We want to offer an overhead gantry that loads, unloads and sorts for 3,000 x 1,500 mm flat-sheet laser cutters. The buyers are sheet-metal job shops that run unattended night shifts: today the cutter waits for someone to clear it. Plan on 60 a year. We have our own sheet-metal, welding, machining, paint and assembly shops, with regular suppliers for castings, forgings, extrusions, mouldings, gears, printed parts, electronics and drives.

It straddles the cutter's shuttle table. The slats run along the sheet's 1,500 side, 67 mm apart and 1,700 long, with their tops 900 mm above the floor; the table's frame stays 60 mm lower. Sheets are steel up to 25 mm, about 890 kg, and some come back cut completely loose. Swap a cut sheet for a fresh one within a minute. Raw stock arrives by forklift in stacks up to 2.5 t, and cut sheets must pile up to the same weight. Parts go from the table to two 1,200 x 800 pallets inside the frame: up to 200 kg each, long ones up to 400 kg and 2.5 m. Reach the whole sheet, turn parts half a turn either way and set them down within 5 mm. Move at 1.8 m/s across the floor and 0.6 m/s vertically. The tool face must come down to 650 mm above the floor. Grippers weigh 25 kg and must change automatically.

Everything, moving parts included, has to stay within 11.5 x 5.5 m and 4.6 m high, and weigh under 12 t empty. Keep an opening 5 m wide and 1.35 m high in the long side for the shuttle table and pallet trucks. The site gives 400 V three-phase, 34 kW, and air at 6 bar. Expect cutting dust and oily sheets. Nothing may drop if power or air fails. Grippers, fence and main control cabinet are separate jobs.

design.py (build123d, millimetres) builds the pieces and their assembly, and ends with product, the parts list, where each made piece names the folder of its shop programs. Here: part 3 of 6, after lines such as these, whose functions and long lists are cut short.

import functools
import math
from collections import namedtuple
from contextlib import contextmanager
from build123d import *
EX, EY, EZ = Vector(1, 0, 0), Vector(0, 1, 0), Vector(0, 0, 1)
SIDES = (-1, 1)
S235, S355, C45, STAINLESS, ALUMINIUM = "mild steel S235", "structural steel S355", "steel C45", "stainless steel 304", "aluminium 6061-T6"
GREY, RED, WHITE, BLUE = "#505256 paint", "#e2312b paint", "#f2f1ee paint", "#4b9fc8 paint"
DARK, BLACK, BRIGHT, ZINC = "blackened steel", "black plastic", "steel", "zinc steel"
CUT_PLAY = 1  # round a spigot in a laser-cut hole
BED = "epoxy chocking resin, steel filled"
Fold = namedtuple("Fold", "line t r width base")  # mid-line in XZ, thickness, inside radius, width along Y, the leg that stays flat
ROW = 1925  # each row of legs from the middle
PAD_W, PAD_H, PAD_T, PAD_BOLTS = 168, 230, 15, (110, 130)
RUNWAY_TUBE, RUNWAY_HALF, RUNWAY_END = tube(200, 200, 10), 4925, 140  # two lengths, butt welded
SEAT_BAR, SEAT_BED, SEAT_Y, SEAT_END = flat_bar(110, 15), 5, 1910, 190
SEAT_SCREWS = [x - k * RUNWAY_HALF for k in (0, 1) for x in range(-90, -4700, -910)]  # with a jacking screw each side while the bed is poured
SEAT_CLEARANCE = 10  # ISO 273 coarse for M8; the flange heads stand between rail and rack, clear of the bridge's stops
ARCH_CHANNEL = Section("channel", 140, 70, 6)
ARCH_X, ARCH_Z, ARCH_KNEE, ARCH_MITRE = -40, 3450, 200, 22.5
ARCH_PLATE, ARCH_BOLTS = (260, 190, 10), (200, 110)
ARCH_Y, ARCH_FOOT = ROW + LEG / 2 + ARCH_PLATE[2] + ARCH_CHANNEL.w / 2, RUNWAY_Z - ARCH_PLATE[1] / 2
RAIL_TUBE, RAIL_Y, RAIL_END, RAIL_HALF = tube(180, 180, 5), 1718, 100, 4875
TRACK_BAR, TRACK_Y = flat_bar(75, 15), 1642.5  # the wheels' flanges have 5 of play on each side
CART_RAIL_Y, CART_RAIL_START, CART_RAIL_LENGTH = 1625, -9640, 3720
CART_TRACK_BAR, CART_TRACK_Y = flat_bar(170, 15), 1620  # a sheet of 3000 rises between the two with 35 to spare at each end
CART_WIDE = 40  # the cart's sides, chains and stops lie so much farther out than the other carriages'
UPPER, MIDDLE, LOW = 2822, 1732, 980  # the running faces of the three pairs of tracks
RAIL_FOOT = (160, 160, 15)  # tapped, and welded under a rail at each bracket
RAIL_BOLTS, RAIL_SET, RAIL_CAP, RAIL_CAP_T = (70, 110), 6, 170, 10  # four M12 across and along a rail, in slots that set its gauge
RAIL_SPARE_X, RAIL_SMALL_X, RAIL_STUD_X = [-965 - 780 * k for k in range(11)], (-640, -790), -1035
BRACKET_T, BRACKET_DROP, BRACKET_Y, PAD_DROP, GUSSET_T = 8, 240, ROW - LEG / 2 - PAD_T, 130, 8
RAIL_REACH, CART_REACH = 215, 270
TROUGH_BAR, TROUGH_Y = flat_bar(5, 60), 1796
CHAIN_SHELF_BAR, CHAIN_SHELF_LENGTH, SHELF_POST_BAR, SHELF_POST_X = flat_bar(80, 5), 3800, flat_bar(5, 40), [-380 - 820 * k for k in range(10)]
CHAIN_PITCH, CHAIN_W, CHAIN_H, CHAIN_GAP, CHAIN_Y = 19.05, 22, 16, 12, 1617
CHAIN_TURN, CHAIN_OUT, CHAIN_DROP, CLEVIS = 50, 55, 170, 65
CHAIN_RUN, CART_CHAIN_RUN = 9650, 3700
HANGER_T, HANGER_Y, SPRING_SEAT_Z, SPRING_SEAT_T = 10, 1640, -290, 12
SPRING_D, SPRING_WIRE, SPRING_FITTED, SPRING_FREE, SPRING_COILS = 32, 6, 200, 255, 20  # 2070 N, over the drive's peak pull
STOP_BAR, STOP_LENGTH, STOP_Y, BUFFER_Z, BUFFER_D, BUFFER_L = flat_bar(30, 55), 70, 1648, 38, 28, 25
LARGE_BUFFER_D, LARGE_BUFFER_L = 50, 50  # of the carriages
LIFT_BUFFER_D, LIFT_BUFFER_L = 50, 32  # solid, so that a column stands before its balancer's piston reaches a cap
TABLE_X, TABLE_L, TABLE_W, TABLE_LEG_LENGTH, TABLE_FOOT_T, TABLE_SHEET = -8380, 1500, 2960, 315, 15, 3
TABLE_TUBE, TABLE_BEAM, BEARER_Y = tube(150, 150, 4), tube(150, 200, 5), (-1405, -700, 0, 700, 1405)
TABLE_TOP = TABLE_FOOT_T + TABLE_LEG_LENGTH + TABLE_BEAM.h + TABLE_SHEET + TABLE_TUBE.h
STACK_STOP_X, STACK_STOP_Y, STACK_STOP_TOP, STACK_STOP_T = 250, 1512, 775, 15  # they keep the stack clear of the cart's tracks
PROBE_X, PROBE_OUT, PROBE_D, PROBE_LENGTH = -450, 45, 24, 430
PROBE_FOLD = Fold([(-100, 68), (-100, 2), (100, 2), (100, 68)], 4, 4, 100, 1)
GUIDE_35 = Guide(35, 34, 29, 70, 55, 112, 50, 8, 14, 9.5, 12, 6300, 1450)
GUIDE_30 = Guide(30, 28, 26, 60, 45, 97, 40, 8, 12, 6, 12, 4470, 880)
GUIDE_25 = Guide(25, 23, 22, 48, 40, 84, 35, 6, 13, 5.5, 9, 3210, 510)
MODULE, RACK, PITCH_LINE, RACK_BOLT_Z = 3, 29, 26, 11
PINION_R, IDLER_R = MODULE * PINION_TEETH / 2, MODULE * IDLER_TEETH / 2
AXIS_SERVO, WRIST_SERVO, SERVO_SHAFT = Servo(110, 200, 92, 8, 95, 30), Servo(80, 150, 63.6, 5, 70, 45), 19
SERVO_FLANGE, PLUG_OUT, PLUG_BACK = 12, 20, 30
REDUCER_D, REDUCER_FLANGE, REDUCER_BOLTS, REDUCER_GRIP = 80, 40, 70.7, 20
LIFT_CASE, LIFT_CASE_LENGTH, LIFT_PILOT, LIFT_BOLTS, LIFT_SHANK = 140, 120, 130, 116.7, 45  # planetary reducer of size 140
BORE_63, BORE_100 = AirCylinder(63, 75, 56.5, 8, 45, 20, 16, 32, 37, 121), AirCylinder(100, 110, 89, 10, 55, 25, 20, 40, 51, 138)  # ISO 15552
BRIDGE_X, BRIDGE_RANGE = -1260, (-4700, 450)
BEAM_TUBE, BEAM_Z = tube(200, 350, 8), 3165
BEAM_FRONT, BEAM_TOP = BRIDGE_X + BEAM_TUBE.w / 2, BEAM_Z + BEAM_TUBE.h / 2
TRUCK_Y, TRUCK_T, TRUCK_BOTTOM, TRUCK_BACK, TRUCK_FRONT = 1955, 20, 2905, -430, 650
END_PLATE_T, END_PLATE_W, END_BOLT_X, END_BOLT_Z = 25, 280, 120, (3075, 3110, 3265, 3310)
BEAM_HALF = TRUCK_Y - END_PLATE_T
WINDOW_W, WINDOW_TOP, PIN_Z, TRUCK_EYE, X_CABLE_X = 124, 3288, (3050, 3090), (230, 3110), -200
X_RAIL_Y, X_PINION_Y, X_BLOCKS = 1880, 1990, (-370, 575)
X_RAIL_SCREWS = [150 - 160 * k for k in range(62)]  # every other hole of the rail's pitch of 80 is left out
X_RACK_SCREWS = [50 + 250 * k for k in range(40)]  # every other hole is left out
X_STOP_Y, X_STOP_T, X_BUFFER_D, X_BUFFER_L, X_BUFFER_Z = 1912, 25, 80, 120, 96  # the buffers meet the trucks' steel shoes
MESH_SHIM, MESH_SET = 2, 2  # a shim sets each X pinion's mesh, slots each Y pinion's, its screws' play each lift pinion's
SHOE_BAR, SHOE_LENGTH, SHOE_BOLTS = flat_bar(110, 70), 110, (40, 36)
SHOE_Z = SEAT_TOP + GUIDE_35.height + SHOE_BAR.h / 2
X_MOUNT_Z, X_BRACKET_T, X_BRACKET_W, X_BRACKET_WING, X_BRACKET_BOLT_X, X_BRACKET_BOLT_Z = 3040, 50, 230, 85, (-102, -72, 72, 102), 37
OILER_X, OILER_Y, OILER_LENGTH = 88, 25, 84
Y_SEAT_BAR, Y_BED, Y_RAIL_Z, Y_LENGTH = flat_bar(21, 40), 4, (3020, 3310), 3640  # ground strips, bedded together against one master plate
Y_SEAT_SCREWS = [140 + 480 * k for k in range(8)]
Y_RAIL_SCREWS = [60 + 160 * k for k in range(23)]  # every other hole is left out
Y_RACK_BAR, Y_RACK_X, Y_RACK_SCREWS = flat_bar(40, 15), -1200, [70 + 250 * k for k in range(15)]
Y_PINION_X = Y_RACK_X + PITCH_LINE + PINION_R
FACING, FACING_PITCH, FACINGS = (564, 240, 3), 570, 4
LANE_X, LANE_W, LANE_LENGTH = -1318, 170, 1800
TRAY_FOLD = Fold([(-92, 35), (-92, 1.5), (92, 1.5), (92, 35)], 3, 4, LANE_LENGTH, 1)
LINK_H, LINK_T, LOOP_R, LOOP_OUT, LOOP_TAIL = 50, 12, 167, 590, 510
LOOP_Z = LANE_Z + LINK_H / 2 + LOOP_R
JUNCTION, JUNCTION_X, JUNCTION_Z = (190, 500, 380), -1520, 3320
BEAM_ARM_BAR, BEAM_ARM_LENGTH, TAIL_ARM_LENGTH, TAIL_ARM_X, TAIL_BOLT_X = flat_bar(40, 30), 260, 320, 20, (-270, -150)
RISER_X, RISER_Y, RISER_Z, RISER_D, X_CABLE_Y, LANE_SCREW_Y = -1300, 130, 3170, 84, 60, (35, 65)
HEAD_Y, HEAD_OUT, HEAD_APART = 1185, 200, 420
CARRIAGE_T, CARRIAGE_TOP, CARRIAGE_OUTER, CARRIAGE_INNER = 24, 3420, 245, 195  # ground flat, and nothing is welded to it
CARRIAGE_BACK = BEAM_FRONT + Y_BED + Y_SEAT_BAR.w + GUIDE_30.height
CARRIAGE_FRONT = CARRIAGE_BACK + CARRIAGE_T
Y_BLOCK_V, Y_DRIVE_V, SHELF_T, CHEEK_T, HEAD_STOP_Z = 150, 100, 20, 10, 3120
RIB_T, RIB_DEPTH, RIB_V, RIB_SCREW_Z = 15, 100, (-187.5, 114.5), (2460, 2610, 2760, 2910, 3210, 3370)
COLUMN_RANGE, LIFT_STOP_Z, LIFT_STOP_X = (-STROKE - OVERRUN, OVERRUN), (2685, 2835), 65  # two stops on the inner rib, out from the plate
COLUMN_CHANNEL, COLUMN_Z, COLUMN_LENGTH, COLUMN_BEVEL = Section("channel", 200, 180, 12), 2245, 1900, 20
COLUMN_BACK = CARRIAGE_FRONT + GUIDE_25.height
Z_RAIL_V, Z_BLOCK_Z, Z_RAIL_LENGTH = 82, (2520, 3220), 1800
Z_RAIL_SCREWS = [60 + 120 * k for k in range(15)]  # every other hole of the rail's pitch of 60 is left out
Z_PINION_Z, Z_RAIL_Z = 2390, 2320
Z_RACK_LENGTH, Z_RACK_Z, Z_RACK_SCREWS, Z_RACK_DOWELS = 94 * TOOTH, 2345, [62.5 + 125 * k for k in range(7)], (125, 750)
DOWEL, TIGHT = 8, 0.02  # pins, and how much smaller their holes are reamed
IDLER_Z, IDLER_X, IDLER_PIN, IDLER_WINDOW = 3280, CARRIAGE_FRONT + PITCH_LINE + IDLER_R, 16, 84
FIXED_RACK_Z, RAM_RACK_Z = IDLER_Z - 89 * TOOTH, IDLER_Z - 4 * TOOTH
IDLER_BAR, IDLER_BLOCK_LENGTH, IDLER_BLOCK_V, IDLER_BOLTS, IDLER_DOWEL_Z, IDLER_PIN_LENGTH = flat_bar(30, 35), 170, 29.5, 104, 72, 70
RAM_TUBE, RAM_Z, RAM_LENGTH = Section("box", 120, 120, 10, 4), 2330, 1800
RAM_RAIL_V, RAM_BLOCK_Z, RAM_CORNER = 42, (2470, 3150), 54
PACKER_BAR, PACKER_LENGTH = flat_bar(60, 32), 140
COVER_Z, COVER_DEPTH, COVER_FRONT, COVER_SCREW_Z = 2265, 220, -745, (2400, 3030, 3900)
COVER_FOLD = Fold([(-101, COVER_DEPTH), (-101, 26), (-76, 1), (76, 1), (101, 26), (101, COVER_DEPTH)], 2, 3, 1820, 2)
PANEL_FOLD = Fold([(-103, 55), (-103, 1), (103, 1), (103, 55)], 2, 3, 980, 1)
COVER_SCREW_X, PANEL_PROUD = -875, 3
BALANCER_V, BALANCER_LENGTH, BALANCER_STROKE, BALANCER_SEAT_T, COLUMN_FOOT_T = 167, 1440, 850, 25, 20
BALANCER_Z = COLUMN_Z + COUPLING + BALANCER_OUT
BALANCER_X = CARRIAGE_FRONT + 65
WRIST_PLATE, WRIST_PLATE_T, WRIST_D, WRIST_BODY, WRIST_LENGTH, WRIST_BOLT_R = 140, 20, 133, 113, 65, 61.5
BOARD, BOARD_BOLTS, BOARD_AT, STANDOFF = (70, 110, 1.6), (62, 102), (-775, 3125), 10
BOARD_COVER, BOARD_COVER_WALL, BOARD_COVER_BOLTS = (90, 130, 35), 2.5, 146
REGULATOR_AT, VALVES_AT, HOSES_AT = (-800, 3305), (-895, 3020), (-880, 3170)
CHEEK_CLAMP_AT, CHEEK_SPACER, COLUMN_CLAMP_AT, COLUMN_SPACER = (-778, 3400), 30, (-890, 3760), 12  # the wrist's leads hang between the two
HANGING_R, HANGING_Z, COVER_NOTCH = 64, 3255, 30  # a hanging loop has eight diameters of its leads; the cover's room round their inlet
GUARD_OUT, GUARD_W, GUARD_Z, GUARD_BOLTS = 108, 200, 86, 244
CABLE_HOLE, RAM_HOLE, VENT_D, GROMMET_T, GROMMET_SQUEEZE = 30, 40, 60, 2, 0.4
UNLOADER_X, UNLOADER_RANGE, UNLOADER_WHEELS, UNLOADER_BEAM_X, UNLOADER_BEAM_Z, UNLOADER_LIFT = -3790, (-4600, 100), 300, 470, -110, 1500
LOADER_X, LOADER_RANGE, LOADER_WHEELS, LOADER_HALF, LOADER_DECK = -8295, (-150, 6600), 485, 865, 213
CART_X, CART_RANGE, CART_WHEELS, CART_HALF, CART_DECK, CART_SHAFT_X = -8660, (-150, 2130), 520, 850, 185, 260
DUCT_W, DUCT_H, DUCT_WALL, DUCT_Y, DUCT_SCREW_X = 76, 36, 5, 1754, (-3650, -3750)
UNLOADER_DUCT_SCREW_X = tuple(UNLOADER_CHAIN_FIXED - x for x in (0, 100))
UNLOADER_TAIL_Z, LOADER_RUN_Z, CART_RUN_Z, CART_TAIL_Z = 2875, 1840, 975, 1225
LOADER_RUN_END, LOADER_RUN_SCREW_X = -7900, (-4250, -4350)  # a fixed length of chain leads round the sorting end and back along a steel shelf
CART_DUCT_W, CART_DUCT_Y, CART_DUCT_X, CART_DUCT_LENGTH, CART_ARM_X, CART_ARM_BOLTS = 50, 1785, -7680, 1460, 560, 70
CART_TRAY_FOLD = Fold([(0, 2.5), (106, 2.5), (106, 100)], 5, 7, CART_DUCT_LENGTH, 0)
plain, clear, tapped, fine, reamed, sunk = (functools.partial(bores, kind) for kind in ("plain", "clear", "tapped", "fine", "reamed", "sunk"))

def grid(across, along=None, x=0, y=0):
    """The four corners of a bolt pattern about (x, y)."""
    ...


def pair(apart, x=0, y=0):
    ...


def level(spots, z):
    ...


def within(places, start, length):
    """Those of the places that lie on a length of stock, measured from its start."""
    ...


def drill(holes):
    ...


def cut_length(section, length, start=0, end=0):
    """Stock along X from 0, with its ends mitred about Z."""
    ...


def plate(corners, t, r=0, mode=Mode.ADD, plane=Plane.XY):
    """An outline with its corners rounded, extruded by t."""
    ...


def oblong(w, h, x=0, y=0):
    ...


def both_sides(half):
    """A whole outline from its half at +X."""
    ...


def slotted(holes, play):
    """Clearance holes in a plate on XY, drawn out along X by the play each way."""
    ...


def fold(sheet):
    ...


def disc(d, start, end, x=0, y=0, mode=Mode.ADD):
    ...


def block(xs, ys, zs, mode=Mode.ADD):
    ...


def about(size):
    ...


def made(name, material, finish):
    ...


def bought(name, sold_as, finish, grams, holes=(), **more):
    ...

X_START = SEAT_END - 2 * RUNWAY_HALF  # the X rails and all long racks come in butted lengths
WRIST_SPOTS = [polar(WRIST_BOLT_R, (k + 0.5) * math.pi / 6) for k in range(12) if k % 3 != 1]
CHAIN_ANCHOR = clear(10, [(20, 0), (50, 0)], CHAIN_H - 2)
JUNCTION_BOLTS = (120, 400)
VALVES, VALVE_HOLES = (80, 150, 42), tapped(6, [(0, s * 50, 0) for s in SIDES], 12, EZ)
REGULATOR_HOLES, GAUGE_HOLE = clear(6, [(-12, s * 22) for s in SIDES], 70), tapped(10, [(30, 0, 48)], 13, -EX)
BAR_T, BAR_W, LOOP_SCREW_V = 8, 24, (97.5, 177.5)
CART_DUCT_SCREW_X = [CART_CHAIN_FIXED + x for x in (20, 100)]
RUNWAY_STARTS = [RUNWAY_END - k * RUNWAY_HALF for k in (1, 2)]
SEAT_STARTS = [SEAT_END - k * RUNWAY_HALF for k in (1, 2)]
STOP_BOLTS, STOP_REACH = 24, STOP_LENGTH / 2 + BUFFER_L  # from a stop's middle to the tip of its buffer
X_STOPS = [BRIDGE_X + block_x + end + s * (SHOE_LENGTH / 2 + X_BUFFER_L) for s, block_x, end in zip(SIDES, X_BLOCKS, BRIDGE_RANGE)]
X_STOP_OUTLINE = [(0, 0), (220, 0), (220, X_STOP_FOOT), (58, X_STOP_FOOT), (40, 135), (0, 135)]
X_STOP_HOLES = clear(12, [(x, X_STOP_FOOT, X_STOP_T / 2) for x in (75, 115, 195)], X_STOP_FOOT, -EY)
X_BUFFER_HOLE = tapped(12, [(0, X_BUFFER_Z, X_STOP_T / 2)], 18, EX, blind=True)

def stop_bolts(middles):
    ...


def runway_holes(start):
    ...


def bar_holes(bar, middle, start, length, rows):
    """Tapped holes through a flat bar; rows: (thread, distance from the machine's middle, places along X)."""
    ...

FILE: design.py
def seat_screw_holes(start):
    """A seat is turned over for the near runway, so all its holes go through."""
    return plain(SEAT_CLEARANCE, [(x, ROW - SEAT_Y, SEAT_BAR.h / 2) for x in within(SEAT_SCREWS, start, RUNWAY_HALF)], SEAT_BAR.h)


X_RACK_Y = X_PINION_Y - PINION_R - PITCH_LINE
SEAT_ROWS = [(8, X_RAIL_Y, X_RAIL_SCREWS), (8, X_RACK_Y + RACK_BOLT_Z, [X_START + x for x in X_RACK_SCREWS]),
             (12, X_STOP_Y, [x + s * h.at.X for s, x in zip(SIDES, X_STOPS) for h in X_STOP_HOLES]), *((8, SEAT_Y + s * 45, SEAT_SCREWS) for s in SIDES)]
FRONT_RUNWAY_HOLES, REAR_RUNWAY_HOLES = map(runway_holes, RUNWAY_STARTS)
FRONT_SEAT_HOLES, REAR_SEAT_HOLES = (bar_holes(SEAT_BAR, SEAT_Y, start, RUNWAY_HALF, SEAT_ROWS) + seat_screw_holes(start) for start in SEAT_STARTS)
ARCH_POST, ARCH_SLANT, ARCH_SPAN = ARCH_Z - ARCH_KNEE - ARCH_FOOT, ARCH_KNEE * math.sqrt(2), 2 * (ARCH_Y - ARCH_KNEE)
ARCH_PLATE_HOLES = clear(10, grid(*ARCH_BOLTS), ARCH_PLATE[2])
STOP_HOLES = clear(8, level(pair(STOP_BOLTS, STOP_LENGTH / 2), STOP_BAR.h / 2), STOP_BAR.h)
BUFFER_HOLE = tapped(8, [(STOP_LENGTH, 0, BUFFER_Z - STOP_BAR.h / 2)], 13, -EX, blind=True)


@made("Front runway", S355, GREY)
def make_front_runway():
    with BuildPart() as runway:
        cut_length(RUNWAY_TUBE, RUNWAY_HALF)
        drill(FRONT_RUNWAY_HOLES)
    return runway.part


@made("Rear runway", S355, GREY)
def make_rear_runway():
    with BuildPart() as runway:
        cut_length(RUNWAY_TUBE, RUNWAY_HALF)
        drill(REAR_RUNWAY_HOLES)
    return runway.part


@made("Front seat", S235, GREY)
def make_front_seat():
    with BuildPart() as seat:
        cut_length(SEAT_BAR, RUNWAY_HALF)
        drill(FRONT_SEAT_HOLES)
    return seat.part


@made("Rear seat", S235, GREY)
def make_rear_seat():
    with BuildPart() as seat:
        cut_length(SEAT_BAR, RUNWAY_HALF)
        drill(REAR_SEAT_HOLES)
    return seat.part


@bought("Runway bed", BED, "grey plastic", 8600)
def make_runway_bed():
    with BuildPart() as bed:
        block((X_START, RUNWAY_END), about(SEAT_BAR.w), about(SEAT_BED))
        drill(clear(8, [(x, ROW - SEAT_Y, SEAT_BED / 2) for x in SEAT_SCREWS], SEAT_BED))
    return bed.part


@made("Bridge stop", S355, GREY)
def make_bridge_stop():
    """X runs back from its buffer, Y up from the seat."""
    with BuildPart() as piece:
        plate(X_STOP_OUTLINE, X_STOP_T, 4)
        drill(X_STOP_HOLES + X_BUFFER_HOLE)
    return piece.part


@made("Rising arch post", S355, GREY)
def make_rising_arch_post():
    with BuildPart() as post:
        cut_length(ARCH_CHANNEL, ARCH_POST, end=ARCH_MITRE)
    return post.part


@made("Falling arch post", S355, GREY)
def make_falling_arch_post():
    with BuildPart() as post:
        cut_length(ARCH_CHANNEL, ARCH_POST, start=-ARCH_MITRE)
    return post.part


@made("Arch knee", S355, GREY)
def make_arch_knee():
    with BuildPart() as knee:
        cut_length(ARCH_CHANNEL, ARCH_SLANT, start=-ARCH_MITRE, end=ARCH_MITRE)
    return knee.part


@made("Arch bar", S355, GREY)
def make_arch_bar():
    with BuildPart() as piece:
        cut_length(ARCH_CHANNEL, ARCH_SPAN, start=-ARCH_MITRE, end=ARCH_MITRE)
    return piece.part


@made("Arch plate", S235, GREY)
def make_arch_plate():
    with BuildPart() as piece:
        plate(oblong(*ARCH_PLATE[:2]), ARCH_PLATE[2], 8)
        drill(ARCH_PLATE_HOLES)
    return piece.part


@made("End stop", S235, GREY)
def make_end_stop():
    with BuildPart() as piece:
        cut_length(STOP_BAR, STOP_LENGTH)
        drill(STOP_HOLES + BUFFER_HOLE)
    return piece.part


# ---- Rails of the three carriages, their brackets and the chain tensioners
def bracket_fold(reach):
    """X runs into the frame and Z down from the rail."""
    return Fold([(reach, BRACKET_T / 2), (BRACKET_T / 2, BRACKET_T / 2), (BRACKET_T / 2, BRACKET_DROP)], BRACKET_T, 12, PAD_W, 0)


def bracket_rail_holes(rail_y):
    return clear(12, grid(*RAIL_BOLTS, x=BRACKET_Y - rail_y), BRACKET_T)


def gusset_outline(reach):
    x, z = reach - BRACKET_T - 10, BRACKET_DROP - BRACKET_T - 10
    return [(20, 0), (x, 0), (x, 15), (25, z), (0, z), (0, 20)]


def rail_tube_holes(start):
    half, wall = RAIL_TUBE.w / 2, RAIL_TUBE.wall
    sides = lambda kind, size, places, heights: [h for s in SIDES for h in kind(size, [(x, s * half, z) for x in within(places, start, RAIL_HALF) for z in heights],
                                                                                wall, EY * -s)]
    return (sides(plain, 16, RAIL_SPARE_X, about(96)) + sides(plain, 9, RAIL_SMALL_X, about(96)) + sides(tapped, 12, [RAIL_STUD_X], [0])
            + tapped(5, [(x, s * (DUCT_Y - RAIL_Y), half) for x in within(DUCT_SCREW_X + UNLOADER_DUCT_SCREW_X, start, RAIL_HALF) for s in SIDES], wall))


def track_stops(middle, reach, travel):
    return [middle + end + s * (reach + GUARD_W / 2 + STOP_LENGTH / 2 + LARGE_BUFFER_L) for s, end in zip(SIDES, travel)]


RAIL_BRACKET_FOLD, CART_BRACKET_FOLD = bracket_fold(RAIL_REACH), bracket_fold(CART_REACH)
BRACKET_PAD_HOLES = clear(12, [(BRACKET_T, y, z) for y, z in grid(*PAD_BOLTS, y=PAD_DROP)], BRACKET_T, -EX)
RAIL_BRACKET_HOLES, CART_BRACKET_HOLES = bracket_rail_holes(RAIL_Y), bracket_rail_holes(CART_RAIL_Y)
RAIL_STARTS = [RAIL_END - k * RAIL_HALF for k in (1, 2)]
FRONT_RAIL_HOLES, REAR_RAIL_HOLES = map(rail_tube_holes, RAIL_STARTS)
RAIL_FOOT_HOLES = tapped(12, grid(*RAIL_BOLTS[::-1]), RAIL_FOOT[2])
CHAIN_SHELF_Y, CHAIN_SHELF_TOP = TROUGH_Y + (TROUGH_BAR.w - CHAIN_SHELF_BAR.w) / 2, LOADER_RUN_Z - DUCT_H / 2
CHAIN_SHELF_STARTS, TROUGH_TOP = (LOADER_RUN_END + CHAIN_SHELF_LENGTH, LOADER_RUN_END), MIDDLE - TRACK_BAR.h + TROUGH_BAR.h
SHELF_POST_LENGTH = CHAIN_SHELF_TOP - CHAIN_SHELF_BAR.h - TROUGH_TOP
FRONT_SHELF_HOLES, REAR_SHELF_HOLES = (kind(size, [(x - start, CHAIN_SHELF_Y - DUCT_Y, CHAIN_SHELF_BAR.h / 2) for x in places], CHAIN_SHELF_BAR.h)
                                       for start, (kind, size, places) in zip(CHAIN_SHELF_STARTS, ((plain, 16, DUCT_SCREW_X), (tapped, 5, LOADER_RUN_SCREW_X))))
CART_TRAY_HOLES = tapped(5, [(CART_DUCT_Y - CART_RAIL_Y - RAIL_TUBE.w / 2, x - CART_DUCT_X) for x in CART_DUCT_SCREW_X], CART_TRAY_FOLD.t)
UNLOADER_STOPS, LOADER_STOPS = track_stops(UNLOADER_X, UNLOADER_WHEELS, UNLOADER_RANGE), track_stops(LOADER_X, LOADER_WHEELS, LOADER_RANGE)
CART_STOPS = track_stops(CART_X + CART_SHAFT_X, 0, CART_RANGE)
CHAIN_START, CART_CHAIN_START = RAIL_END + CHAIN_OUT - CHAIN_RUN, CART_RAIL_START - CHAIN_OUT + CART_CHAIN_RUN

TRACK_ROWS = [(8, STOP_Y, stop_bolts(UNLOADER_STOPS + LOADER_STOPS)), (10, CHAIN_Y, [CHAIN_START + h.at.X for h in CHAIN_ANCHOR])]
CART_TRACK_ROWS = [(8, STOP_Y + CART_WIDE, stop_bolts(CART_STOPS)), (10, CHAIN_Y + CART_WIDE, [CART_CHAIN_START - h.at.X for h in CHAIN_ANCHOR])]
FRONT_TRACK_HOLES, REAR_TRACK_HOLES = (bar_holes(TRACK_BAR, TRACK_Y, start, RAIL_HALF, TRACK_ROWS) for start in RAIL_STARTS)
CART_TRACK_HOLES = bar_holes(CART_TRACK_BAR, CART_TRACK_Y, CART_RAIL_START, CART_RAIL_LENGTH, CART_TRACK_ROWS)
ROLLER_R, ROLLER_W = CHAIN_TURN - CHAIN_H / 2, 30
ROLLER_AT, ROD_X, SEAT_REACH = (CHAIN_OUT - RAIL_CAP_T, -ROLLER_R), CHAIN_OUT - RAIL_CAP_T + CHAIN_TURN, HANGER_Y - HANGER_T / 2 - CHAIN_Y
HANGER_HOLES, ROLLER_HOLE = tapped(10, [ROLLER_AT], HANGER_T), clear(10, [(0, 0)], ROLLER_W)
SPRING_SEAT_HOLES = clear(12, [(0, SEAT_REACH)], SPRING_SEAT_T)


@made("Rail bracket", S235, GREY)
def make_rail_bracket():
    with BuildPart() as bracket:
        fold(RAIL_BRACKET_FOLD)
        drill(BRACKET_PAD_HOLES)
        slotted(RAIL_BRACKET_HOLES, RAIL_SET)
    return bracket.part


@made("Cart bracket", S235, GREY)
def make_cart_bracket():
    with BuildPart() as bracket:
        fold(CART_BRACKET_FOLD)
        drill(BRACKET_PAD_HOLES)
        slotted(CART_BRACKET_HOLES, RAIL_SET)
    return bracket.part


@made("Rail gusset", S235, GREY)
def make_rail_gusset():
    with BuildPart() as gusset:
        plate(gusset_outline(RAIL_REACH), GUSSET_T)
    return gusset.part


@made("Cart gusset", S235, GREY)
def make_cart_gusset():
    with BuildPart() as gusset:
        plate(gusset_outline(CART_REACH), GUSSET_T)
    return gusset.part


@made("Front rail", S355, GREY)
def make_front_rail():
    with BuildPart() as piece:
        cut_length(RAIL_TUBE, RAIL_HALF)
        drill(FRONT_RAIL_HOLES)
    return piece.part


@made("Rear rail", S355, GREY)
def make_rear_rail():
    with BuildPart() as piece:
        cut_length(RAIL_TUBE, RAIL_HALF)
        drill(REAR_RAIL_HOLES)
    return piece.part


@made("Cart rail", S355, GREY)
def make_cart_rail():
    with BuildPart() as piece:
        cut_length(RAIL_TUBE, CART_RAIL_LENGTH)
    return piece.part


@made("Rail foot", S235, GREY)
def make_rail_foot():
    with BuildPart() as foot:
        plate(oblong(*RAIL_FOOT[:2]), RAIL_FOOT[2], 6)
        drill(RAIL_FOOT_HOLES)
    return foot.part


@made("Cart tray", S235, GREY)
def make_cart_tray():
    """X runs out from the rail, Y along it."""
    with BuildPart() as tray:
        fold(CART_TRAY_FOLD)
        drill(CART_TRAY_HOLES)
    return tray.part


@made("Front track", S355, GREY)
def make_front_track():
    with BuildPart() as track:
        cut_length(TRACK_BAR, RAIL_HALF)
        drill(FRONT_TRACK_HOLES)
    return track.part


@made("Rear track", S355, GREY)
def make_rear_track():
    with BuildPart() as track:
        cut_length(TRACK_BAR, RAIL_HALF)
        drill(REAR_TRACK_HOLES)
    return track.part


@made("Cart track", S355, GREY)
def make_cart_track():
    with BuildPart() as track:
        cut_length(CART_TRACK_BAR, CART_RAIL_LENGTH)
        drill(CART_TRACK_HOLES)
    return track.part


@made("Trough side", S235, GREY)
def make_trough_side():
    with BuildPart() as side:
        cut_length(TROUGH_BAR, RAIL_HALF)
    return side.part


@made("Front chain shelf", S235, GREY)
def make_front_chain_shelf():
    with BuildPart() as shelf:
        cut_length(CHAIN_SHELF_BAR, CHAIN_SHELF_LENGTH)
        drill(FRONT_SHELF_HOLES)
    return shelf.part


@made("Rear chain shelf", S235, GREY)
def make_rear_chain_shelf():
    with BuildPart() as shelf:
        cut_length(CHAIN_SHELF_BAR, CHAIN_SHELF_LENGTH)
        drill(REAR_SHELF_HOLES)
    return shelf.part


@made("Shelf post", S235, GREY)
def make_shelf_post():
    with BuildPart() as post:
        cut_length(SHELF_POST_BAR, SHELF_POST_LENGTH)
    return post.part


@made("Rail cap", S235, GREY)
def make_rail_cap():
    with BuildPart() as cap:
        plate(oblong(RAIL_CAP + 6, RAIL_CAP + 6), RAIL_CAP_T, 8)
    return cap.part


HANGER_OUTLINE = [(0, -560), (45, -560), (45, -485), (128, -485), (128, -235), (72, -235), (72, -18), (0, -18)]


@made("Hanger", S235, GREY)
def make_hanger():
    """X runs on from the rail's cap, Y up from the running face."""
    with BuildPart() as hanger:
        plate(HANGER_OUTLINE, HANGER_T)
        with BuildSketch(), Locations((ROD_X, -390)):
            SlotOverall(140, 24, rotation=90)
        extrude(amount=HANGER_T, mode=Mode.SUBTRACT)
        drill(HANGER_HOLES)
    return hanger.part


SPRING_SEAT_OUTLINE = oblong(56, 40, y=20)


@made("Spring seat", S235, GREY)
def make_spring_seat():
    with BuildPart() as seat:
        plate(SPRING_SEAT_OUTLINE, SPRING_SEAT_T)
        drill(SPRING_SEAT_HOLES)
    return seat.part


@made("Chain roller", C45, DARK)
def make_chain_roller():
    """It is screwed tight; the chain only creeps over it as it wears."""
    with BuildPart() as roller:
        disc(2 * ROLLER_R, 0, ROLLER_W)
        chamfer(roller.edges().filter_by(GeomType.CIRCLE), 1)
        drill(ROLLER_HOLE)
    return roller.part


@made("Tension spring", "spring steel", DARK)
def make_tension_spring():
    with BuildPart() as spring:
        disc(SPRING_D, 0, SPRING_FITTED)
        disc(SPRING_D - 2 * SPRING_WIRE, 0, SPRING_FITTED, mode=Mode.SUBTRACT)
    return spring.part


# ---- Stock table
TABLE_SIDE = TABLE_L - 2 * TABLE_BEAM.w
TABLE_FOOT_HOLES = clear(16, pair(210), TABLE_FOOT_T)
PROBE_BRACKET_HOLES, PROBE_FLANGE = clear(5, pair(120), PROBE_FOLD.t), PROBE_FOLD.line[-1][0] - PROBE_FOLD.t / 2
PROBE_HOLES = clear(12, [(-PROBE_FLANGE, 0, PROBE_OUT)], PROBE_FOLD.t, -EX) + plain(PROBE_D + 1, [(PROBE_FLANGE, 0, PROBE_OUT)], PROBE_FOLD.t, EX)
TABLE_SIDE_HOLES = tapped(5, [(TABLE_SIDE / 2 + PROBE_X, TABLE_BEAM.w / 2, h.at.X) for h in PROBE_BRACKET_HOLES], TABLE_BEAM.wall, -EY)
TUBE_CAP_T = 4


TABLE_FOOT_OUTLINE = oblong(270, 190)


@made("Table foot", S235, GREY)
def make_table_foot():
    with BuildPart() as foot:
        plate(TABLE_FOOT_OUTLINE, TABLE_FOOT_T, 60)
        drill(TABLE_FOOT_HOLES)
    return foot.part


@made("Table leg", S355, GREY)
def make_table_leg():
    with BuildPart() as leg:
        cut_length(TABLE_TUBE, TABLE_LEG_LENGTH)
    return leg.part


@made("Table beam", S355, GREY)
def make_table_beam():
    with BuildPart() as beam:
        cut_length(TABLE_BEAM, TABLE_W)
    return beam.part


@made("Table side", S355, GREY)
def make_table_side():
    with BuildPart() as side:
        cut_length(TABLE_BEAM, TABLE_SIDE)
        drill(TABLE_SIDE_HOLES)
    return side.part


TABLE_SHEET_OUTLINE = oblong(TABLE_W, TABLE_L - 20)


@made("Table sheet", S235, GREY)
def make_table_sheet():
    with BuildPart() as sheet:
        plate(TABLE_SHEET_OUTLINE, TABLE_SHEET, 10)
    return sheet.part


@made("Bearer", S355, GREY)
def make_bearer():
    with BuildPart() as bearer:
        cut_length(TABLE_TUBE, TABLE_L)
    return bearer.part


@made("Stack stop", S235, GREY)
def make_stack_stop():
    """X runs outward from the table's middle, Y up from the floor; a slope leads the stack in."""
    root, under = BEARER_Y[-1] + TABLE_TUBE.w / 2, TABLE_TOP - TABLE_TUBE.r
    with BuildPart() as piece:
        plate([(root, under - 115), (STACK_STOP_Y + 38, under - 85), (STACK_STOP_Y + 38, STACK_STOP_TOP), (STACK_STOP_Y + 12, STACK_STOP_TOP),
               (STACK_STOP_Y, STACK_STOP_TOP - 30), (STACK_STOP_Y, under), (root, under)], STACK_STOP_T, 3)
    return piece.part


@made("Probe bracket", S235, RED)
def make_probe_bracket():
    """X runs up, Z out from the table."""
    with BuildPart() as bracket:
        fold(PROBE_FOLD)
        drill(PROBE_BRACKET_HOLES + PROBE_HOLES)
    return bracket.part


@made("Bearer cap", S235, GREY)
def make_bearer_cap():
    with BuildPart() as cap:
        plate(oblong(TABLE_TUBE.w - 3, TABLE_TUBE.h - 3), TUBE_CAP_T, 7)
    return cap.part


@made("Table beam cap", S235, GREY)
def make_table_beam_cap():
    with BuildPart() as cap:
        plate(oblong(TABLE_BEAM.w - 3, TABLE_BEAM.h - 3), TUBE_CAP_T, 8)
    return cap.part


# ---- Bridge. The plates of the trucks have X from the beam's middle and Y from the floor.
Y_STOP_Y = HEAD_Y + HEAD_OUT + Y_BLOCK_V + STOP_LENGTH / 2 + STOP_REACH
X_PLUG_Z = X_MOUNT_Z + REDUCER_FLANGE + AXIS_SERVO.length - PLUG_BACK
BEAM_SEAT_HOLES = tapped(8, [(BEAM_HALF - Y_LENGTH / 2 + y, -BEAM_TUBE.w / 2, z - BEAM_Z) for y in Y_SEAT_SCREWS for z in Y_RAIL_Z], BEAM_TUBE.wall, EY)
BEAM_HOLES = (tapped(8, [(BEAM_HALF + y, -BEAM_TUBE.w / 2, HEAD_STOP_Z - BEAM_Z) for y in stop_bolts([-Y_STOP_Y, Y_STOP_Y])], BEAM_TUBE.wall, EY)
              + tapped(6, [(BEAM_HALF + s * y, BRIDGE_X - LANE_X, BEAM_TUBE.h / 2) for y in LANE_SCREW_Y for s in SIDES], BEAM_TUBE.wall)
              + plain(RISER_D, [(BEAM_HALF + s * RISER_Y, BRIDGE_X - RISER_X, BEAM_TUBE.h / 2) for s in SIDES], BEAM_TUBE.wall)
              + plain(RISER_D, [(BEAM_HALF + s * RISER_Y, BEAM_TUBE.w / 2, RISER_Z - BEAM_Z) for s in SIDES], BEAM_TUBE.wall, -EY) + BEAM_SEAT_HOLES)
END_SPOTS = [(s * END_BOLT_X, z) for s in SIDES for z in END_BOLT_Z]
END_PLATE_HOLES = tapped(12, END_SPOTS, END_PLATE_T)
TRUCK_END_HOLES = clear(12, END_SPOTS, TRUCK_T)
TRUCK_SHOE_HOLES = clear(10, [spot for x in X_BLOCKS for spot in grid(*SHOE_BOLTS, x, SHOE_Z)], TRUCK_T)
TRUCK_PIN_HOLES = [h for x, way in ((TRUCK_BACK, EX), (TRUCK_FRONT, -EX)) for h in tapped(12, [(x, z, TRUCK_T / 2) for z in PIN_Z], 20, way, blind=True)]
TRUCK_HOLES = (TRUCK_END_HOLES + TRUCK_SHOE_HOLES + TRUCK_PIN_HOLES + plain(RAM_HOLE, [(X_CABLE_X, X_PLUG_Z)], TRUCK_T) + plain(12, [TRUCK_EYE], TRUCK_T)
               + tapped(8, [(x, X_MOUNT_Z - X_BRACKET_T + X_BRACKET_BOLT_Z) for x in X_BRACKET_BOLT_X], TRUCK_T))
SHOE_Y = TRUCK_Y - SHOE_BAR.w / 2
SHOE_BLOCK_HOLES = clear(8, level(grid(GUIDE_35.bolts, x=SHOE_LENGTH / 2, y=X_RAIL_Y - SHOE_Y), SHOE_BAR.h / 2), SHOE_BAR.h)
SHOE_HOLES = SHOE_BLOCK_HOLES + tapped(10, [(x, SHOE_BAR.w / 2, z) for x, z in grid(*SHOE_BOLTS, SHOE_LENGTH / 2)], 24, -EY, blind=True)
X_BRACKET_BACK, X_BRACKET_TONGUE, X_BRACKET_R = TRUCK_Y + TRUCK_T + MESH_SHIM - X_PINION_Y, 52, 10
X_BRACKET_OUTLINE = both_sides([(X_BRACKET_TONGUE, -53), (X_BRACKET_TONGUE, X_BRACKET_BACK), (X_BRACKET_W / 2, X_BRACKET_BACK),
                                (X_BRACKET_W / 2, X_BRACKET_BACK + X_BRACKET_WING)])
X_BRACKET_REDUCER_HOLES = tapped(8, level(grid(REDUCER_BOLTS), X_BRACKET_T), 18, blind=True)
X_BRACKET_TRUCK_HOLES = clear(8, [(x, X_BRACKET_BACK + X_BRACKET_WING, X_BRACKET_BOLT_Z) for x in X_BRACKET_BOLT_X], X_BRACKET_WING, -EY)
OILER_HOLES = tapped(8, level(pair(2 * OILER_X, y=OILER_Y), 0), 14, EZ, blind=True)
Y_SEAT_SCREW_HOLES = sunk(8, [(x, -Y_SEAT_BAR.w / 2, 0) for x in Y_SEAT_SCREWS], Y_SEAT_BAR.w, EY)
Y_SEAT_HOLES = Y_SEAT_SCREW_HOLES + tapped(8, [(x, -Y_SEAT_BAR.w / 2, 0) for x in Y_RAIL_SCREWS], Y_SEAT_BAR.w, EY)
MESH_SHIM_X = sum(X_BRACKET_BOLT_X[2:]) / 2
MESH_SHIM_HOLES = clear(8, [(x - MESH_SHIM_X, X_BRACKET_BOLT_Z) for x in X_BRACKET_BOLT_X[2:]], MESH_SHIM)
Y_RACK_SEAT_HOLES = tapped(8, [(x, 0, Y_RACK_BAR.h / 2) for x in Y_RACK_SCREWS], Y_RACK_BAR.h)
TRAY_HOLES = clear(6, [(0, y - LANE_LENGTH / 2) for y in LANE_SCREW_Y], TRAY_FOLD.t)
BEAM_ARM_HOLES = clear(8, level(pair(JUNCTION_BOLTS[0], BRIDGE_X - BEAM_TUBE.w / 2 - JUNCTION_X), BEAM_ARM_BAR.h / 2), BEAM_ARM_BAR.h)
TAIL_ARM_HOLES = clear(8, [(TAIL_ARM_X - x, 0, BEAM_ARM_BAR.h / 2) for x in TAIL_BOLT_X], BEAM_ARM_BAR.h)


def motor_window(t):
    plate(oblong(WINDOW_W, 2 * (WINDOW_TOP - TRUCK_BOTTOM), y=TRUCK_BOTTOM), t, 12, Mode.SUBTRACT)


@made("Beam", S355, GREY)
def make_beam():
    with BuildPart() as beam:
        cut_length(BEAM_TUBE, 2 * BEAM_HALF)
        drill(BEAM_HOLES)
    return beam.part


BEAM_END_PLATE_OUTLINE = oblong(END_PLATE_W, BEAM_TUBE.h + 10, y=BEAM_Z)


@made("Beam end plate", S235, GREY)
def make_beam_end_plate():
    with BuildPart() as piece:
        plate(BEAM_END_PLATE_OUTLINE, END_PLATE_T, 10)
        motor_window(END_PLATE_T)
        drill(END_PLATE_HOLES)
    return piece.part


TRUCK_OUTLINE = [(TRUCK_BACK, TRUCK_BOTTOM), (TRUCK_FRONT, TRUCK_BOTTOM), (TRUCK_FRONT, 3165), (335, BEAM_TOP), (-355, BEAM_TOP), (TRUCK_BACK, 3150)]


@made("Truck", S235, GREY)
def make_truck():
    with BuildPart() as truck:
        plate(TRUCK_OUTLINE, TRUCK_T, 20)
        motor_window(TRUCK_T)
        drill(TRUCK_HOLES)
    return truck.part


@made("Truck shoe", S235, GREY)
def make_truck_shoe():
    with BuildPart() as shoe:
        cut_length(SHOE_BAR, SHOE_LENGTH)
        drill(SHOE_HOLES)
    return shoe.part


@made("Drive bracket", ALUMINIUM, RED)
def make_drive_bracket():
    """The reducer's axis is Z; +Y points away from the truck."""
    with BuildPart() as bracket:
        plate(X_BRACKET_OUTLINE, X_BRACKET_T, X_BRACKET_R)
        drill(plain(REDUCER_D, [(0, 0)], X_BRACKET_T) + X_BRACKET_REDUCER_HOLES + X_BRACKET_TRUCK_HOLES + OILER_HOLES)
    return bracket.part


@made("Mesh shim", S235, ZINC)
def make_mesh_shim():
    """One of a set in steps of 0.1, picked for the pinion's backlash."""
    with BuildPart() as shim:
        plate(oblong(48, X_BRACKET_T, y=X_BRACKET_T / 2), MESH_SHIM, 3)
        drill(MESH_SHIM_HOLES)
    return shim.part


@made("Beam seat", S235, GREY)
def make_beam_seat():
    with BuildPart() as seat:
        cut_length(Y_SEAT_BAR, Y_LENGTH)
        drill(Y_SEAT_HOLES)
    return seat.part


@bought("Beam bed", BED, "grey plastic", 930)
def make_beam_bed():
    with BuildPart() as bed:
        block((0, Y_LENGTH), (0, Y_BED), about(Y_SEAT_BAR.h))
        drill(clear(8, [(x, 0, 0) for x in Y_SEAT_SCREWS], Y_BED, EY))
    return bed.part


@made("Rack seat", S235, GREY)
def make_rack_seat():
    with BuildPart() as seat:
        cut_length(Y_RACK_BAR, Y_LENGTH)
        drill(Y_RACK_SEAT_HOLES)
    return seat.part


CHAIN_TRAY_WINDOW = oblong(130, RISER_D + 12, y=RISER_Y - LANE_LENGTH / 2)


@made("Chain tray", S235, GREY)
def make_chain_tray():
    with BuildPart() as tray:
        fold(TRAY_FOLD)
        plate(CHAIN_TRAY_WINDOW, TRAY_FOLD.t, 15, Mode.SUBTRACT)
        drill(TRAY_HOLES)
    return tray.part


@made("Beam facing", S235, GREY)
def make_beam_facing():
    with BuildPart() as facing:
        plate(oblong(*FACING[:2]), FACING[2], 4)
    return facing.part


@made("Beam arm", S235, GREY)
def make_beam_arm():
    with BuildPart() as arm:
        cut_length(BEAM_ARM_BAR, BEAM_ARM_LENGTH)
        drill(BEAM_ARM_HOLES)
    return arm.part


@made("Tail arm", S235, GREY)
def make_tail_arm():
    with BuildPart() as arm:
        cut_length(BEAM_ARM_BAR, TAIL_ARM_LENGTH)
        drill(TAIL_ARM_HOLES)
    return arm.part


# ---- Heads. The carriage plate has v along X; the cheek and the shelf have the machine's X.
CARRIAGE_Y_HOLES = clear(8, [spot for s in SIDES for z in Y_RAIL_Z for spot in grid(GUIDE_30.bolts, x=s * Y_BLOCK_V, y=z)], CARRIAGE_T)
CARRIAGE_Z_HOLES = clear(6, [spot for s in SIDES for z in Z_BLOCK_Z for spot in grid(GUIDE_25.bolts, x=s * Z_RAIL_V, y=z)], CARRIAGE_T)
CARRIAGE_RACK_HOLES = clear(8, [(0, FIXED_RACK_Z + z) for z in Z_RACK_SCREWS], CARRIAGE_T)
CHEEK_BOTTOM, CHEEK_SCREW_Z, SHELF_BACK, SHELF_INNER, SHELF_SCREW_V = 2890, (2930, 3080, 3230, 3380), -1225, 5, (25, 175, 220)
CARRIAGE_MID = CARRIAGE_BACK + CARRIAGE_T / 2
CARRIAGE_BALANCER_HOLES = clear(10, pair(52, BALANCER_V, BALANCER_Z - BALANCER_SEAT_T / 2), CARRIAGE_T)
CARRIAGE_RIB_HOLES = clear(8, [(v, z) for v in RIB_V for z in RIB_SCREW_Z], CARRIAGE_T)
CARRIAGE_HOLES = (CARRIAGE_Y_HOLES + CARRIAGE_Z_HOLES + CARRIAGE_RACK_HOLES + CARRIAGE_BALANCER_HOLES + CARRIAGE_RIB_HOLES
                  + tapped(10, grid(LIFT_BOLTS, y=Z_PINION_Z), CARRIAGE_T) + plain(LIFT_PILOT + CUT_PLAY, [(0, Z_PINION_Z)], CARRIAGE_T)
                  + tapped(8, [(v, HEAD_STOP_Z) for v in stop_bolts([-Y_BLOCK_V, Y_BLOCK_V])], CARRIAGE_T)
                  + tapped(12, [(v, CARRIAGE_TOP, CARRIAGE_T / 2) for v in SHELF_SCREW_V], 24, -EY, blind=True)
                  + tapped(8, [(CARRIAGE_OUTER, z, CARRIAGE_T / 2) for z in CHEEK_SCREW_Z], 18, -EX, blind=True))
RIB_HOLES = (tapped(8, [(0, z, RIB_T / 2) for z in RIB_SCREW_Z], 19, EX, blind=True) + tapped(8, [(LIFT_STOP_X, z) for z in stop_bolts(LIFT_STOP_Z)], RIB_T))
DOG_Z = [z + s * (STOP_LENGTH + LIFT_BUFFER_L) - end for s, z, end in zip(SIDES, LIFT_STOP_Z, COLUMN_RANGE[::-1])]
CHEEK_SCREW_HOLES = clear(8, [(CARRIAGE_MID, z) for z in CHEEK_SCREW_Z], CHEEK_T)
SHELF_SLOTS = plain(14.5, [(CARRIAGE_MID, v) for v in SHELF_SCREW_V], SHELF_T)
CHEEK_VALVE_HOLES = clear(6, [(VALVES_AT[0], VALVES_AT[1] + h.at.Y) for h in VALVE_HOLES], CHEEK_T)
BOARD_SPOTS = grid(*BOARD_BOLTS)
CHEEK_HOLES = (CHEEK_SCREW_HOLES + CHEEK_VALVE_HOLES + tapped(3, grid(*BOARD_BOLTS, *BOARD_AT), CHEEK_T)
               + tapped(4, [(BOARD_AT[0], BOARD_AT[1] + s * BOARD_COVER_BOLTS / 2) for s in SIDES], CHEEK_T)
               + tapped(6, [(REGULATOR_AT[0] + h.at.X, REGULATOR_AT[1] + h.at.Y) for h in REGULATOR_HOLES], CHEEK_T)
               + tapped(6, [CHEEK_CLAMP_AT], CHEEK_T) + plain(CABLE_HOLE, [BOARD_AT, HOSES_AT], CHEEK_T))
SHELF_REDUCER_HOLES = tapped(8, grid(REDUCER_BOLTS, x=Y_PINION_X, y=Y_DRIVE_V), SHELF_T)
SHELF_HOLES = SHELF_REDUCER_HOLES + plain(REDUCER_D + CUT_PLAY, [(Y_PINION_X, Y_DRIVE_V)], SHELF_T)
LOOP_SEAT_X, LOOP_SEAT_Z, LOOP_SEAT_V = -1212, LOOP_Z + LOOP_R - LINK_H / 2, sum(LOOP_SCREW_V) / 2
LOOP_BRACKET_FOLD = Fold([(195, 3), (3, 3), (3, LOOP_SEAT_Z - CARRIAGE_TOP - SHELF_T)], 6, 8, 200, 0)
LOOP_BRACKET_HOLES = tapped(6, [(LOOP_SEAT_X - LANE_X, v - LOOP_SEAT_V) for v in LOOP_SCREW_V], LOOP_BRACKET_FOLD.t)
BALANCER_SCREW_HOLES = clear(BORE_63.thread, grid(BORE_63.bolts), BALANCER_SEAT_T)
BALANCER_SEAT_HOLES = (BALANCER_SCREW_HOLES + plain(BORE_63.spigot + CUT_PLAY, [(0, 0)], BALANCER_SEAT_T)
                       + tapped(10, [(CARRIAGE_FRONT - BALANCER_X, h.at.X - BALANCER_V, BALANCER_SEAT_T / 2) for h in CARRIAGE_BALANCER_HOLES], 19, EX, blind=True))

# The column and the ram have X up from their lower ends and Z toward the front.
Z_RACK_Y, COLUMN_WALL = PINION_R + PITCH_LINE, COLUMN_CHANNEL.wall
FOOT_SPOTS = [(v, COLUMN_WALL / 2) for v in (-60, 0, 60)] + pair(COLUMN_CHANNEL.w - COLUMN_WALL, y=65)
PACKER_SPOTS = [spot for s in SIDES for spot in grid(GUIDE_25.bolts, y=s * RAM_RAIL_V)]
COLUMN_PACKER_HOLES = sunk(6, [(z + x - COLUMN_Z, y, 0) for z in RAM_BLOCK_Z for x, y in PACKER_SPOTS], COLUMN_WALL, EZ)
COLUMN_CABLE_Z, RAM_CABLE_Z, RAM_OUTLET_Z = 3830, 3990, 2600
COLUMN_INLETS = {s: [h for kind, size, z in ((plain, RAM_HOLE, COLUMN_CABLE_Z), (tapped, 6, COLUMN_CLAMP_AT[1]))  # each head takes that in its outer flange
                     for h in kind(size, [(z - COLUMN_Z, -s * COLUMN_CHANNEL.w / 2, COLUMN_CLAMP_AT[0] - COLUMN_BACK)], COLUMN_WALL, EY * s)] for s in SIDES}
COLUMN_HOLES = (COLUMN_PACKER_HOLES + plain(IDLER_WINDOW, [(IDLER_Z - COLUMN_Z, 0, 0)], COLUMN_WALL, EZ) + COLUMN_INLETS[-1] + COLUMN_INLETS[1]
                + reamed(DOWEL - TIGHT, [(Z_RACK_Z + x - COLUMN_Z, RACK_BOLT_Z - Z_RACK_Y, 0) for x in Z_RACK_DOWELS], COLUMN_WALL, EZ)
                + reamed(DOWEL - TIGHT, [(IDLER_Z - s * IDLER_DOWEL_Z - COLUMN_Z, s * IDLER_BLOCK_V, 0) for s in SIDES], COLUMN_WALL, EZ)
                + tapped(6, [(Z_RAIL_Z + x - COLUMN_Z, s * Z_RAIL_V, 0) for x in Z_RAIL_SCREWS for s in SIDES], COLUMN_WALL, EZ)
                + tapped(8, [(Z_RACK_Z + x - COLUMN_Z, RACK_BOLT_Z - Z_RACK_Y, 0) for x in Z_RACK_SCREWS], COLUMN_WALL, EZ)
                + tapped(8, level(grid(IDLER_BOLTS, 2 * IDLER_BLOCK_V, IDLER_Z - COLUMN_Z), 0), COLUMN_WALL, EZ)
                + tapped(6, [(0, *spot) for spot in FOOT_SPOTS], 18, EX, blind=True)
                + [h for s in SIDES for x, heights in ((COVER_SCREW_X, COVER_SCREW_Z), (CARRIAGE_FRONT + LIFT_STOP_X, stop_bolts(DOG_Z)))
                   for h in tapped(8, [(z - COLUMN_Z, s * COLUMN_CHANNEL.w / 2, x - COLUMN_BACK) for z in heights], COLUMN_WALL, EY * -s)])
PACKER_HOLES = clear(6, [(PACKER_LENGTH / 2 + y, x, PACKER_BAR.h / 2) for x, y in PACKER_SPOTS], PACKER_BAR.h)
IDLER_SCREW_HOLES = clear(8, level(pair(IDLER_BOLTS, IDLER_BLOCK_LENGTH / 2), IDLER_BAR.h / 2), IDLER_BAR.h)
IDLER_DOWEL_HOLE = reamed(DOWEL - TIGHT, [(IDLER_BLOCK_LENGTH / 2 + IDLER_DOWEL_Z, 0, IDLER_BAR.h / 2)], IDLER_BAR.h)
IDLER_PIN_HOLE = reamed(IDLER_PIN - TIGHT, [(IDLER_BLOCK_LENGTH / 2, IDLER_BAR.w / 2, IDLER_X - COLUMN_BACK - COLUMN_WALL - IDLER_BAR.h / 2)], 21, -EY,
                        blind=True)  # the two blocks shut the pin in
RAM_SPOTS, RAM_WALL = grid(2 * RAM_CORNER), RAM_TUBE.wall
RAM_RACK_HOLES = clear(8, [(RAM_RACK_Z + x - RAM_Z, 0, RAM_WALL - RAM_TUBE.h / 2) for x in Z_RACK_SCREWS], RAM_WALL)
RAM_HOLES = (RAM_RACK_HOLES + plain(20, [(h.at.X, 0, RAM_TUBE.h / 2) for h in RAM_RACK_HOLES], RAM_WALL)
             + plain(RAM_HOLE, [(z - RAM_Z, 0, RAM_TUBE.h / 2) for z in (RAM_CABLE_Z, RAM_OUTLET_Z)], RAM_WALL)
             + tapped(6, [(x, s * RAM_RAIL_V, -RAM_TUBE.h / 2) for x in Z_RAIL_SCREWS for s in SIDES], RAM_WALL, EZ)
             + tapped(6, [(0, *spot) for spot in RAM_SPOTS], 18, EX, blind=True) + tapped(6, [(RAM_LENGTH, *spot) for spot in RAM_SPOTS], 18, -EX, blind=True))
RAM_CAP_T = 10

RAM_CAP_HOLES, WRIST_CORNER_HOLES = clear(6, RAM_SPOTS, RAM_CAP_T), clear(6, RAM_SPOTS, WRIST_PLATE_T)
WRIST_PLATE_HOLES = WRIST_CORNER_HOLES + tapped(5, WRIST_SPOTS + grid(WRIST_SERVO.bolts), WRIST_PLATE_T)
FOOT_COLUMN_HOLES = clear(6, [(COLUMN_BACK + x, v) for v, x in FOOT_SPOTS], COLUMN_FOOT_T)
FOOT_ROD_HOLE = fine(BORE_63.rod_thread, [(BALANCER_X, BALANCER_V)], COLUMN_FOOT_T)
COVER_MID = COVER_Z + COVER_FOLD.width / 2
COVER_HOLES = [h for s in SIDES for h in clear(8, [(s * (COLUMN_CHANNEL.w / 2 + COVER_FOLD.t), z - COVER_MID, COVER_FRONT - COVER_SCREW_X)
                                                   for z in COVER_SCREW_Z], COVER_FOLD.t, EX * -s)]
BOARD_HOLES = plain(3.2, BOARD_SPOTS, BOARD[2])
BOARD_COVER_HOLES = clear(4, [(0, s * BOARD_COVER_BOLTS / 2) for s in SIDES], 4)


CARRIAGE_PLATE_OUTLINE = [(-110, 2290), (110, 2290), (210, 2340), (210, CHEEK_BOTTOM - 40), (CARRIAGE_OUTER, CHEEK_BOTTOM), (CARRIAGE_OUTER, CARRIAGE_TOP),
                          (25 - CARRIAGE_INNER, CARRIAGE_TOP), (-CARRIAGE_INNER, CARRIAGE_TOP - 25), (-CARRIAGE_INNER, 2420)]


@made("Carriage plate", S235, GREY)
def make_carriage_plate():
    with BuildPart() as piece:
        plate(CARRIAGE_PLATE_OUTLINE, CARRIAGE_T)
        drill(CARRIAGE_HOLES)
    return piece.part


RIB_OUTLINE = [(0, 2430), (45, 2430), (RIB_DEPTH, 2620), (RIB_DEPTH, 3220), (45, CARRIAGE_TOP - 25), (0, CARRIAGE_TOP - 25)]


@made("Carriage rib", S235, GREY)
def make_carriage_rib():
    """X runs out from the carriage plate, Y up from the floor."""
    with BuildPart() as rib:
        plate(RIB_OUTLINE, RIB_T, 4)
        drill(RIB_HOLES)
    return rib.part


CHEEK_OUTLINE = [(CARRIAGE_BACK, CHEEK_BOTTOM), (-720, CHEEK_BOTTOM), (-720, 3230), (-745, 3300), (-750, 3765), (-805, 3765), (-825, CARRIAGE_TOP + SHELF_T),
                 (-1270, CARRIAGE_TOP + SHELF_T), (-1270, 3400), (CARRIAGE_BACK, 3400)]


@made("Cheek", S235, GREY)
def make_cheek():
    with BuildPart() as cheek:
        plate(CHEEK_OUTLINE, CHEEK_T, 8)
        drill(CHEEK_HOLES)
    return cheek.part


@made("Shelf", S235, GREY)
def make_shelf():
    with BuildPart() as shelf:
        plate([(SHELF_BACK, SHELF_INNER), (CARRIAGE_FRONT + 10, SHELF_INNER), (CARRIAGE_FRONT + 10, CARRIAGE_OUTER), (SHELF_BACK, CARRIAGE_OUTER)], SHELF_T)
        drill(SHELF_HOLES)
        slotted(SHELF_SLOTS, MESH_SET)
    return shelf.part


@made("Loop bracket", S235, GREY)
def make_loop_bracket():
    with BuildPart() as bracket:
        fold(LOOP_BRACKET_FOLD)
        drill(LOOP_BRACKET_HOLES)
    return bracket.part


@made("Balancer seat", S235, GREY)
def make_balancer_seat():
    """It takes the front cap of an ISO 15552 cylinder, whose axis is Z."""
    with BuildPart() as seat:
        plate([(x, y) for x, ys in ((CARRIAGE_FRONT - BALANCER_X, (41, -41)), (42, (-41, 41))) for y in ys], BALANCER_SEAT_T, 4)
        drill(BALANCER_SEAT_HOLES)
    return seat.part


@made("Column", ALUMINIUM, RED)
def make_column():
    with BuildPart() as column:
        cut_length(COLUMN_CHANNEL, COLUMN_LENGTH)
        split(bisect_by=Plane((COLUMN_LENGTH, 0, 0), z_dir=(1, 0, math.tan(math.radians(COLUMN_BEVEL)))), keep=Keep.BOTTOM)
        drill(COLUMN_HOLES)
    return column.part


@made("Packer", ALUMINIUM, "aluminium")
def make_packer():
    with BuildPart() as packer:
        cut_length(PACKER_BAR, PACKER_LENGTH)
        drill(PACKER_HOLES)
    return packer.part


@made("Idler block", C45, DARK)
def make_idler_block():
    with BuildPart() as piece:
        cut_length(IDLER_BAR, IDLER_BLOCK_LENGTH)
        drill(IDLER_SCREW_HOLES + IDLER_DOWEL_HOLE + IDLER_PIN_HOLE)
    return piece.part


@made("Ram", ALUMINIUM, "black anodised aluminium")
def make_ram():
    with BuildPart() as ram:
        cut_length(RAM_TUBE, RAM_LENGTH)
        drill(RAM_HOLES)
    return ram.part


@made("Ram cap", S235, DARK)
def make_ram_cap():
    """Its tail covers the rails' ends, so that the ram can never drop out of its guide blocks."""
    with BuildPart() as cap:
        plate(oblong(RAM_TUBE.h + 4 + GUIDE_25.rail_h, RAM_TUBE.w + 4, -GUIDE_25.rail_h / 2), RAM_CAP_T, 6)
        drill(RAM_CAP_HOLES)
    return cap.part


@made("Wrist plate", ALUMINIUM, "black anodised aluminium")
def make_wrist_plate():
    with BuildPart() as piece:
        plate(oblong(WRIST_PLATE, WRIST_PLATE), WRIST_PLATE_T, 8)
        drill(plain(WRIST_SERVO.pilot, [(0, 0)], WRIST_PLATE_T) + WRIST_PLATE_HOLES)
    return piece.part


COLUMN_FOOT_OUTLINE = [(COLUMN_BACK + x, v) for x, v in ((-1.5, -103), (80, -103), (80, -82), (36, -82), (36, 82), (80, 82), (80, 110), (50, BALANCER_V + 25),
                                                         (-1.5, BALANCER_V + 25))]


@made("Column foot", S355, RED)
def make_column_foot():
    with BuildPart() as foot:
        plate(COLUMN_FOOT_OUTLINE, COLUMN_FOOT_T, 6)
        drill(FOOT_COLUMN_HOLES + FOOT_ROD_HOLE)
    return foot.part


@made("Column cover", S235, RED)
def make_column_cover(s=-1):
    """Its front lies on z = 0; Y runs up. A notch in the outer flank lets it slide off past the leads' inlet."""
    low, high = COLUMN_CLAMP_AT[1] - COVER_NOTCH, COLUMN_CABLE_Z + COVER_NOTCH
    depth = COVER_DEPTH - (COVER_FRONT - COLUMN_CLAMP_AT[0]) + COVER_NOTCH
    with BuildPart() as cover:
        fold(COVER_FOLD)
        with BuildSketch(Plane.YZ), Locations(((low + high) / 2 - COVER_MID, COVER_DEPTH)):
            RectangleRounded(high - low, 2 * depth, 10)
        extrude(amount=-s * COLUMN_CHANNEL.w, mode=Mode.SUBTRACT)
        drill(COVER_HOLES)
    return cover.part


@made("Far column cover", S235, RED)
def make_far_column_cover():
    """The same blank, bent the other way."""
    return make_column_cover(1)


@made("Column panel", S235, RED)
def make_column_panel():
    with BuildPart() as panel:
        fold(PANEL_FOLD)
        with BuildSketch(Plane.YZ), Locations((PANEL_FOLD.width / 2 - 55, 38)):
            SlotOverall(80, 14)
        extrude(amount=COLUMN_CHANNEL.w, both=True, mode=Mode.SUBTRACT)
    return panel.part


@made("Head board", "FR4", "green")
def make_head_board():
    with BuildPart() as board:
        plate(oblong(*BOARD[:2]), BOARD[2])
        drill(BOARD_HOLES)
    return board.part


BOARD_COVER_OUTLINE = oblong(16, BOARD_COVER_BOLTS + 14)
